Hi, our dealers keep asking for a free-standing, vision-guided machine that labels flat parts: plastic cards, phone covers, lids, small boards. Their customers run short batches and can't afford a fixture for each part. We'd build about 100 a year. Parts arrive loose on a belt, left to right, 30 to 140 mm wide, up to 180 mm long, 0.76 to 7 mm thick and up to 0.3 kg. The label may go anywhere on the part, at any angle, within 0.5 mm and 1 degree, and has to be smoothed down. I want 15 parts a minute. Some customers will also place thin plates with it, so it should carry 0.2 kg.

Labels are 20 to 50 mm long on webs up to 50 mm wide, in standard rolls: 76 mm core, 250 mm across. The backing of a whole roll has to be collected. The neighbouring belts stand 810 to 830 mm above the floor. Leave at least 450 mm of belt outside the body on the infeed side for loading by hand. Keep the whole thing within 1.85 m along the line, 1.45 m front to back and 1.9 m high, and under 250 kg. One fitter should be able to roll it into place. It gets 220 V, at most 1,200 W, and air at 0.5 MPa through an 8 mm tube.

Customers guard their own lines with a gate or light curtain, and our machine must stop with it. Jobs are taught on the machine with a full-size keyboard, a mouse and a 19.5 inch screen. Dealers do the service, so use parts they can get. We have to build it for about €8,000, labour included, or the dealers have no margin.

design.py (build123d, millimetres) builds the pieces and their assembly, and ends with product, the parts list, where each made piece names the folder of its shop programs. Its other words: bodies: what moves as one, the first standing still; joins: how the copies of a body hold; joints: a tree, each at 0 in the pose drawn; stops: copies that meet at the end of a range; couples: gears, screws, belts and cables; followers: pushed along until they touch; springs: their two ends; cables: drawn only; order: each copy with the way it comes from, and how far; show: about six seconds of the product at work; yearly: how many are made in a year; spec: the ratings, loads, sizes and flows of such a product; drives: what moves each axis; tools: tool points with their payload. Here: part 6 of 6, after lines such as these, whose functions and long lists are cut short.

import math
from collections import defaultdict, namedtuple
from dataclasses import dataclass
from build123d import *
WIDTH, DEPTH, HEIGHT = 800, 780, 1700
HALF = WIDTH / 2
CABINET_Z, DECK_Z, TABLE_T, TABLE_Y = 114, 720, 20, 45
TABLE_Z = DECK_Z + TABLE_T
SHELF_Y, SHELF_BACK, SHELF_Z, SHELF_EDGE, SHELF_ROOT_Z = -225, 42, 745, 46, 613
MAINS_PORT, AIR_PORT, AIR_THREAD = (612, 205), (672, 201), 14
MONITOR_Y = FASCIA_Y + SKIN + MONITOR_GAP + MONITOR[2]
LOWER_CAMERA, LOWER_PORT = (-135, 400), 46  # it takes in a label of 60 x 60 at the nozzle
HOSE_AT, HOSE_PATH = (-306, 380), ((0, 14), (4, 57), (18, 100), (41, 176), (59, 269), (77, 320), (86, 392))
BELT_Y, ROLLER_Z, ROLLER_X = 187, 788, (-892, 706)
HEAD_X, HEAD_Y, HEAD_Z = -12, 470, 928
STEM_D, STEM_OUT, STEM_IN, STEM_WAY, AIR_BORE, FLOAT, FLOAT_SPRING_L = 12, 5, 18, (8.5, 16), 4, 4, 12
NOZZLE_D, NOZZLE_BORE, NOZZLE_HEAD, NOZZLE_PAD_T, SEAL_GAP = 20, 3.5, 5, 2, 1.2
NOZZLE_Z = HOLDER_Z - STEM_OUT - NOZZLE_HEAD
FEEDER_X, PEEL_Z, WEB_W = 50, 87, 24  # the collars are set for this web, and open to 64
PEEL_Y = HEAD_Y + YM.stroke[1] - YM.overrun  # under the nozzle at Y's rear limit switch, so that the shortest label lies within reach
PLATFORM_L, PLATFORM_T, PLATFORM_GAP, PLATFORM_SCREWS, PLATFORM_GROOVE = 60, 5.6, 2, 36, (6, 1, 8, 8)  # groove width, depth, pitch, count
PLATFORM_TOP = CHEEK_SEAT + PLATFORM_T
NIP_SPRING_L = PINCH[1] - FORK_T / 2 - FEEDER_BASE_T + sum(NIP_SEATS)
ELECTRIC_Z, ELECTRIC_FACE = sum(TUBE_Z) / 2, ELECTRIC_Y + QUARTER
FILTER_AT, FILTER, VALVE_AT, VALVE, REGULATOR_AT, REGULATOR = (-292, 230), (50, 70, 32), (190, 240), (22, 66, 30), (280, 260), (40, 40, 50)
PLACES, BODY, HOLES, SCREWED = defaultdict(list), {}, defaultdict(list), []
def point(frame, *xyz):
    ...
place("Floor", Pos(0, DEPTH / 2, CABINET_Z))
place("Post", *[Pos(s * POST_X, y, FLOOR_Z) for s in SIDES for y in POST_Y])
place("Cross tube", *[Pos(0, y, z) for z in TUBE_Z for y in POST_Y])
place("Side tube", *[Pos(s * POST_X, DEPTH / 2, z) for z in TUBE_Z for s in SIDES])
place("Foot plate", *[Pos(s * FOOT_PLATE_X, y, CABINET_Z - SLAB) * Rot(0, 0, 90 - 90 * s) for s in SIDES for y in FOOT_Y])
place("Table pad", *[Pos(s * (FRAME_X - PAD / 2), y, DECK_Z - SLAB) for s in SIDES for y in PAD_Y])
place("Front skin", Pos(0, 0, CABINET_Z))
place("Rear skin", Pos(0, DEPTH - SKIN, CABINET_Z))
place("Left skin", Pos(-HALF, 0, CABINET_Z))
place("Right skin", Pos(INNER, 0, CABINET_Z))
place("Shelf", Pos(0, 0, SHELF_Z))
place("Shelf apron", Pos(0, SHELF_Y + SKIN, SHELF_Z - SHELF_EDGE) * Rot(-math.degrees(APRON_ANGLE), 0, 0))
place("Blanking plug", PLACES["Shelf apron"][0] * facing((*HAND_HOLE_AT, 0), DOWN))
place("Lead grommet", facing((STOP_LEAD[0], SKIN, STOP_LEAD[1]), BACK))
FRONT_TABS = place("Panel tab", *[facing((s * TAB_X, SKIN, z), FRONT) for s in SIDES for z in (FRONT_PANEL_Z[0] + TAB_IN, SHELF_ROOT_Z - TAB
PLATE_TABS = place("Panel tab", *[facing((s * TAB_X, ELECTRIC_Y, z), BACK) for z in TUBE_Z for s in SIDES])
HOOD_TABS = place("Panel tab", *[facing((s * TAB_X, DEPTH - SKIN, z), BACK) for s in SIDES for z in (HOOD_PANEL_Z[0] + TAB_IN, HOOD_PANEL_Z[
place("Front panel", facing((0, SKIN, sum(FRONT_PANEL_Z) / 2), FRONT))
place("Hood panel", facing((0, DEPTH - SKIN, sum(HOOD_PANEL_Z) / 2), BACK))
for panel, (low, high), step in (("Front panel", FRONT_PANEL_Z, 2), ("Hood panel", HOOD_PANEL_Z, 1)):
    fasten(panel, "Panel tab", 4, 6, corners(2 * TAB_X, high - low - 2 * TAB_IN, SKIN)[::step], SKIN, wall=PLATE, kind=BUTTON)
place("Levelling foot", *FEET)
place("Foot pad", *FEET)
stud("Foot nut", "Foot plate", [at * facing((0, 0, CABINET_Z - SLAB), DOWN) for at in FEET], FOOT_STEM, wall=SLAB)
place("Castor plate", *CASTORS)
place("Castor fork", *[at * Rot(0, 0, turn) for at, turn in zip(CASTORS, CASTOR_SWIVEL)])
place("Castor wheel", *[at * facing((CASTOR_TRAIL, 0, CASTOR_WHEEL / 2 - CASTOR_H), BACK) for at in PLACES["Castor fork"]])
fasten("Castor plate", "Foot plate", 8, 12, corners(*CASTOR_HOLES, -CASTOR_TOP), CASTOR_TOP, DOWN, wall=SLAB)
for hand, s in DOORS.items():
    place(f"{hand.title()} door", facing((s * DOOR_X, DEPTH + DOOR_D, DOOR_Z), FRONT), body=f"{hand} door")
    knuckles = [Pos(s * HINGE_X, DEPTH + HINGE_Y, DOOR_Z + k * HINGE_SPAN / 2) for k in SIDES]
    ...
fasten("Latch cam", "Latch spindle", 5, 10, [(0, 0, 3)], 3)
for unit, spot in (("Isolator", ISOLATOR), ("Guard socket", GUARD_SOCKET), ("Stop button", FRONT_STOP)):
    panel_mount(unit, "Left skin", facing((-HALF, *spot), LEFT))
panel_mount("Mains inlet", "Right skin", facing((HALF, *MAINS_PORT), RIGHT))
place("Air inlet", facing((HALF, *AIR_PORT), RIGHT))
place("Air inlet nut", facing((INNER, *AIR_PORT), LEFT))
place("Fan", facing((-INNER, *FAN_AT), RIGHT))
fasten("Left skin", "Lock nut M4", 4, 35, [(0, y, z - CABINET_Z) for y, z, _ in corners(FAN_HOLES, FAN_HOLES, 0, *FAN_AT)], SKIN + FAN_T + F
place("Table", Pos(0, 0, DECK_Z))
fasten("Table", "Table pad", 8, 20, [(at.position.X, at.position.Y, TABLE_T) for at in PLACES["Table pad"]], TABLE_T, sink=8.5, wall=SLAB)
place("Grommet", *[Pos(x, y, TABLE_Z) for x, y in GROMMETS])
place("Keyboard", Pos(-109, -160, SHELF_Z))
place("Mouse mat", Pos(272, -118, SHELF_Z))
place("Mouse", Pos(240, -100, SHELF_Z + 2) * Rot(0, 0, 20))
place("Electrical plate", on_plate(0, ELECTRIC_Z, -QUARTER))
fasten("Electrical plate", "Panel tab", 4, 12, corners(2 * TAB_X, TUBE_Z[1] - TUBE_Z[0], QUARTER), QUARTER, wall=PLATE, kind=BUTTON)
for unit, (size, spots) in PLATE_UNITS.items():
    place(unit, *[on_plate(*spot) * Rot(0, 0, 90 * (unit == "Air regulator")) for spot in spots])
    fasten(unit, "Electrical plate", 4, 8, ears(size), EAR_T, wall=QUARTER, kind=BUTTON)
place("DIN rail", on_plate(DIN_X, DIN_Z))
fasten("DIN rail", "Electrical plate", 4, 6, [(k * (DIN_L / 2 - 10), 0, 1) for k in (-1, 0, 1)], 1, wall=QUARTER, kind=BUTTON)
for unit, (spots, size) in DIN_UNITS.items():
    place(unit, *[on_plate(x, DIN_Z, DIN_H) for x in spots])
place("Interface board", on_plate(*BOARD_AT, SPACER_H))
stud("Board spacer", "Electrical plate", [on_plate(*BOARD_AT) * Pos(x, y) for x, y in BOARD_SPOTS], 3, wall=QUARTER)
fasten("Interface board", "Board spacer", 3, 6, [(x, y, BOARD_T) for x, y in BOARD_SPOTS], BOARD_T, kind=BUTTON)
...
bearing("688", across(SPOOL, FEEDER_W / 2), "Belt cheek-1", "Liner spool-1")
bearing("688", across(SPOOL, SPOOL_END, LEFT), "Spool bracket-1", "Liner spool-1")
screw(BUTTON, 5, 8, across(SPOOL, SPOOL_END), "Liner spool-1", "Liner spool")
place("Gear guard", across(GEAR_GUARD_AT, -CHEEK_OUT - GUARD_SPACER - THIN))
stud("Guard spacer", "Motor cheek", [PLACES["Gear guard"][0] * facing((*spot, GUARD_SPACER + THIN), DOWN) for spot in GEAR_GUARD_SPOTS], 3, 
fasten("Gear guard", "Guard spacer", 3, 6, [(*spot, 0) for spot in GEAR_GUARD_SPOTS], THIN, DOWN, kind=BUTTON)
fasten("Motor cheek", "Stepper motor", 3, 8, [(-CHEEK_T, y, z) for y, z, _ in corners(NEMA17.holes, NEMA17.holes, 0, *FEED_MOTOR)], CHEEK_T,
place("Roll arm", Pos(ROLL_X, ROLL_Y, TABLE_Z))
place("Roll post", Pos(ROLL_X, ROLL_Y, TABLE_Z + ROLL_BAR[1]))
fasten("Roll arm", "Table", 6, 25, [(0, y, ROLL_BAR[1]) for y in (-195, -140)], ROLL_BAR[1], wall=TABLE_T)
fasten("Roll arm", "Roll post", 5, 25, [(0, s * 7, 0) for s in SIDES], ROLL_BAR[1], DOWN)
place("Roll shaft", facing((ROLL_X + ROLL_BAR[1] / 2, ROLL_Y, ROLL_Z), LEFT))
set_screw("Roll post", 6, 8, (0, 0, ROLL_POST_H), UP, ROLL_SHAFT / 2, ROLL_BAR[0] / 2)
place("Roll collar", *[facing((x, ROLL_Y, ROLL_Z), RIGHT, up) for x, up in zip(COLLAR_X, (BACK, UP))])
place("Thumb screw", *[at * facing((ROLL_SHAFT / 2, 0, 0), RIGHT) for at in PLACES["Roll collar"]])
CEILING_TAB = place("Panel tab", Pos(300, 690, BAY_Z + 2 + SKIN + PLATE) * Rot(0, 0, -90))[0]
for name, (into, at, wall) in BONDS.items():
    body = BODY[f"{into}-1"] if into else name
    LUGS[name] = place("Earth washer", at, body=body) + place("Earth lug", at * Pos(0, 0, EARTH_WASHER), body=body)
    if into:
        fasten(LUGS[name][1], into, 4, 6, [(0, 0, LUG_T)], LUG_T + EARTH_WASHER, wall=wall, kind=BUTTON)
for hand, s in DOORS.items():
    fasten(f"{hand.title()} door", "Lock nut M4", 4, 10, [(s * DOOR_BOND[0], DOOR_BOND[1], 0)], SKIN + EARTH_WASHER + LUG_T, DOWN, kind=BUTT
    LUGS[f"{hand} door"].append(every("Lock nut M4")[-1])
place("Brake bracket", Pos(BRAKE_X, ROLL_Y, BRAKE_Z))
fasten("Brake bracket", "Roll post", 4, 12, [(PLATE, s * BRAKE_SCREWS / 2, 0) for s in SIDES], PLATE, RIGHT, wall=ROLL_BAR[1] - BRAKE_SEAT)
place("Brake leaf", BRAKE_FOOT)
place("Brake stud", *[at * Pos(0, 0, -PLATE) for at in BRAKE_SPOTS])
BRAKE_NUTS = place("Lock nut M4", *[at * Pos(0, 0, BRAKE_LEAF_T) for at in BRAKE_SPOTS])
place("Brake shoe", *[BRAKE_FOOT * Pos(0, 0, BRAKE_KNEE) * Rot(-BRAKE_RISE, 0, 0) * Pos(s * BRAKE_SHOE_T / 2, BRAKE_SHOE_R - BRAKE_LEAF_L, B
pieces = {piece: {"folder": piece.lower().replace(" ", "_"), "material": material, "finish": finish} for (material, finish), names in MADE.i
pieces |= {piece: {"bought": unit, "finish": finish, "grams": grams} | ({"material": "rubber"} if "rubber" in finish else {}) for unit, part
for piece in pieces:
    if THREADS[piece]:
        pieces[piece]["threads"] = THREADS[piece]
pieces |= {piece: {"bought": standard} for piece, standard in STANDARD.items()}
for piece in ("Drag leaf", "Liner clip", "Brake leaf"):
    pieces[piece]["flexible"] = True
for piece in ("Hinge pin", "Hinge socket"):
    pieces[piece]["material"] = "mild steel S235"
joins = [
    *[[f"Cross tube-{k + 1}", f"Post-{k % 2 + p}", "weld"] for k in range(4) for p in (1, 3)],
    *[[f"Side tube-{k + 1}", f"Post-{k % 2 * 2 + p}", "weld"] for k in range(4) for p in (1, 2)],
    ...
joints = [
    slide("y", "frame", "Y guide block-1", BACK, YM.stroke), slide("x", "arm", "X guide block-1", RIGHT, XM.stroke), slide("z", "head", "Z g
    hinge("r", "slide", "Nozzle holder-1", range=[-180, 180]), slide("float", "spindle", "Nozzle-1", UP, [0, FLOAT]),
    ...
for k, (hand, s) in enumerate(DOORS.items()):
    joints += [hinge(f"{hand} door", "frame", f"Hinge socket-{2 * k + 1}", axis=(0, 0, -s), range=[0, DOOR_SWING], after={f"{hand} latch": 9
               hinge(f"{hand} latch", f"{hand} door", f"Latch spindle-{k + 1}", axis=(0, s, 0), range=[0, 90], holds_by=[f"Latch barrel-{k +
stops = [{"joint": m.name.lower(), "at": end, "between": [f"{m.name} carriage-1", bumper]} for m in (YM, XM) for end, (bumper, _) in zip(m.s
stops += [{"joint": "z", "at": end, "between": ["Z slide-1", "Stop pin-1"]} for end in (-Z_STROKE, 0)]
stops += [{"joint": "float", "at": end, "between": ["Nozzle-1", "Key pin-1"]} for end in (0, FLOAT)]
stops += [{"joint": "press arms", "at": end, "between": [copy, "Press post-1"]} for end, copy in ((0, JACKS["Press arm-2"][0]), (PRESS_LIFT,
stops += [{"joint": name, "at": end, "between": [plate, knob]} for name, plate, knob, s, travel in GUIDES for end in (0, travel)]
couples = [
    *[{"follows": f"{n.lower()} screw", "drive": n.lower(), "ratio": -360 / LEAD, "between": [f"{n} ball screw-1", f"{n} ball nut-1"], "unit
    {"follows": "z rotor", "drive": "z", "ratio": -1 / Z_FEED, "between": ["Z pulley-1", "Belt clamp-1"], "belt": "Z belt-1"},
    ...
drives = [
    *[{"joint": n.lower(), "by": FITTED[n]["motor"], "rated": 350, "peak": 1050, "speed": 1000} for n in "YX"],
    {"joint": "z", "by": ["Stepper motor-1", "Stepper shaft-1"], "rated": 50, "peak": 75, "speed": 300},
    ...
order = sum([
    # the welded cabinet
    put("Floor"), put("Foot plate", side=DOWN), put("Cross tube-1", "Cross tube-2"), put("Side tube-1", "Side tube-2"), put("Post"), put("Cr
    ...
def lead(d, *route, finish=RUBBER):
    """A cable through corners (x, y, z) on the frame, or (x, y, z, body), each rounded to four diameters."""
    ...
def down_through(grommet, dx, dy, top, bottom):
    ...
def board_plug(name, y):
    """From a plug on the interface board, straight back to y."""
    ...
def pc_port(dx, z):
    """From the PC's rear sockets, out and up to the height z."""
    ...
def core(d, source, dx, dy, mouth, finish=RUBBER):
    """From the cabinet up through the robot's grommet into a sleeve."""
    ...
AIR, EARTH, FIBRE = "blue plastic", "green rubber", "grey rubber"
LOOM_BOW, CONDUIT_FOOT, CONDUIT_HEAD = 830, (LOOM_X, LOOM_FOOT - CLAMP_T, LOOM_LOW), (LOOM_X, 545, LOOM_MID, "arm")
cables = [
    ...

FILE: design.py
    lead(7, *pc_port(20, 655), *down_through(3, 0, -8, 830, 655)[::-1], (380, 652, 870), (380, 652, 1238), (100, 652, 1238), (100, MONITOR_Y, 1238)),
    lead(3, (60, -12, SHELF_Z + 12), (60, 25, SHELF_Z + 8), *down_through(2, -5, 0, 755, 690), (15, 270, 716.5), (15, 340, 716.5), *pc_port(-20, 690)[::-1]),
    lead(3, (221, -48, SHELF_Z + 8), (205, 0, SHELF_Z + 4), (100, 15, SHELF_Z + 3), *down_through(2, 5, 0, 755, 690), (25, 270, 716.5), (25, 340, 716.5), *pc_port(-10, 690)[::-1]),
    # air, and the blow valve's lead
    lead(3, *board_plug("blow valve", 470), (VALVE_AT[0], 470, 440), (VALVE_AT[0], 325, 400), (VALVE_AT[0], 325, VALVE_AT[1] + VALVE[1] / 2)),
    lead(8, (HALF - 24, *AIR_PORT), (280, *AIR_PORT), (280, 420, AIR_PORT[1]), (365, 400, 260), (365, 332, 260), (REGULATOR_AT[0] + 20, 332, 260), finish=AIR),
    lead(6, (REGULATOR_AT[0] - 20, 322, 255), (VALVE_AT[0] + VALVE[0] / 2, 322, 255), finish=AIR),
    lead(6, (VALVE_AT[0], ELECTRIC_FACE + VALVE[2], VALVE_AT[1]), (VALVE_AT[0], 450, VALVE_AT[1]), (-325, 450, VALVE_AT[1]), (-325, 450, 665), (*HOSE_AT, 665), (*HOSE_AT, DECK_Z - 6), finish=AIR),
    core(4, [(REGULATOR_AT[0] - 20, 342, 270), (231, 342, 270), (231, 498, 270)], -4, 3, CONDUIT_FOOT, AIR),
]

bodies = {"frame": []}
for copy, body in BODY.items():
    bodies.setdefault(body, []).append(copy)

TIP = point(HEAD, 0, 0, NOZZLE_Z - NOZZLE_PAD_T)
PICK = {"x": FEEDER_X - HEAD_X, "y": PEEL_Y - PLATFORM_L / 2 - HEAD_Y}

product = {
    "name": "Vision-guided flat labelling machine",
    "yearly": 100,
    "pieces": pieces,
    "bodies": bodies,
    "joins": joins,
    "joints": joints,
    "stops": stops,
    "couples": couples,
    "followers": [{"joint": "nip", "between": ["Pinch fork-1", "Nip cam-1"], "toward": -1}],
    "drives": drives,
    "tools": [{"on": "Nozzle pad-1", "at": TIP, "payload_kg": 0.2}],
    "springs": [
        {"copy": "Lift spring-1", "from": ["slide", point(PLACES["Lift spring"][0], 0, 0, 0)], "to": ["head", point(PLACES["Lift spring"][0], 0, 0, LIFT_SPRING_L)]},
        {"copy": "Float spring-1", "from": ["nozzle", point(PLACES["Float spring"][0], 0, 0, 0)], "to": ["spindle", point(PLACES["Float spring"][0], 0, 0, FLOAT_SPRING_L)]},
        {"copy": "Nip spring-1", "from": ["frame", point(PLACES["Nip spring"][0], 0, 0, 0)], "to": ["pinch fork", point(PLACES["Nip spring"][0], 0, 0, NIP_SPRING_L)]},
    ],
    # 220 V, 10 A: inlet, isolator, breaker, filter, terminal row; from there the PC and the monitor (0.7 A), the 24 V supply (1.3 A) and the two contactors in series.
    # Earth: from the inlet to its stud on the cabinet, and on to the terminal row; the 24 V supply, plate, table, Y module, arm, housing and doors each have a wire from there.
    # 220 V switched, 4 A: two poles of the contactors to servo drive 1 (Y motor and encoder, in their wrap) and 2 (X, in the conduit); 2.8 A a motor, 8.4 A at peak.
    # 24 V, 10 A, through the fuse row: safety relay with the contactors' coils (T1 A) and interface board (T2 A).
    # 24 V switched, 5 A: the contactors' third poles, then a T3.15 A fuse each, to stepper drive 1 (Z, 1.7 A) and 2 (R with encoder, 1.5 A) in the conduit, 3 (belt, 3 A) and 4 (feeder, 1.7 A).
    # Both stop buttons and the socket for the line's light curtain or gate go to the safety relay on two channels. At once it disables the steppers and tells the card, which brakes the servos;
    # 0.1 s later it opens their STO and drops both contactors. It closes again only on the reset button, and only if both mirror contacts have closed. No axis has a brake: a spring lifts Z.
    # Board inputs: seven slot switches, fibre amplifier, exit sensor, vacuum switch, start box, key switch, safety relay. Outputs: the ejector's two valves, blow valve, two lights, fan.
    # The PC's motion card has a lead to each drive and to the board; monitor, keyboard, mouse and both cameras plug into the PC, which powers the cameras over their leads.
    "cables": cables,
    "order": order,
    # a label is fed and picked, shown to the lower camera, turned, and pressed on a part on the belt
    "show": [
        {"move": PICK | {"feed": 240, "belt": 720}, "seconds": 0.8},
        {"move": {"z": TABLE_Z + PLATFORM_TOP + 0.1 - TIP[2]}, "seconds": 0.4},
        {"move": {"z": 0}, "seconds": 0.4},
        {"move": {"x": LOWER_CAMERA[0] - HEAD_X, "y": LOWER_CAMERA[1] - HEAD_Y}, "seconds": 0.8},
        {"move": {"x": 0, "y": BELT_Y - HEAD_Y, "r": 180}, "seconds": 1},
        {"move": {"z": -59}, "seconds": 0.4},
        {"move": {"z": 0}, "seconds": 0.4},
        {"move": {"y": 0, "r": 0, "belt": 1800, "feed": 480}, "seconds": 1.6},
    ],
    "spec": {"grams": 210000, "size": [None, None, HEIGHT], "volts": 220, "watts": 1200,
             "flows": [{"of": "air", "bar": 0.8, "in": point(HEAD, 0, 0, NOZZLE_Z + 1), "out": point(UNION, 0, -14, 19), "bore": 2}]},  # 0.8 bar under the room's pressure
}
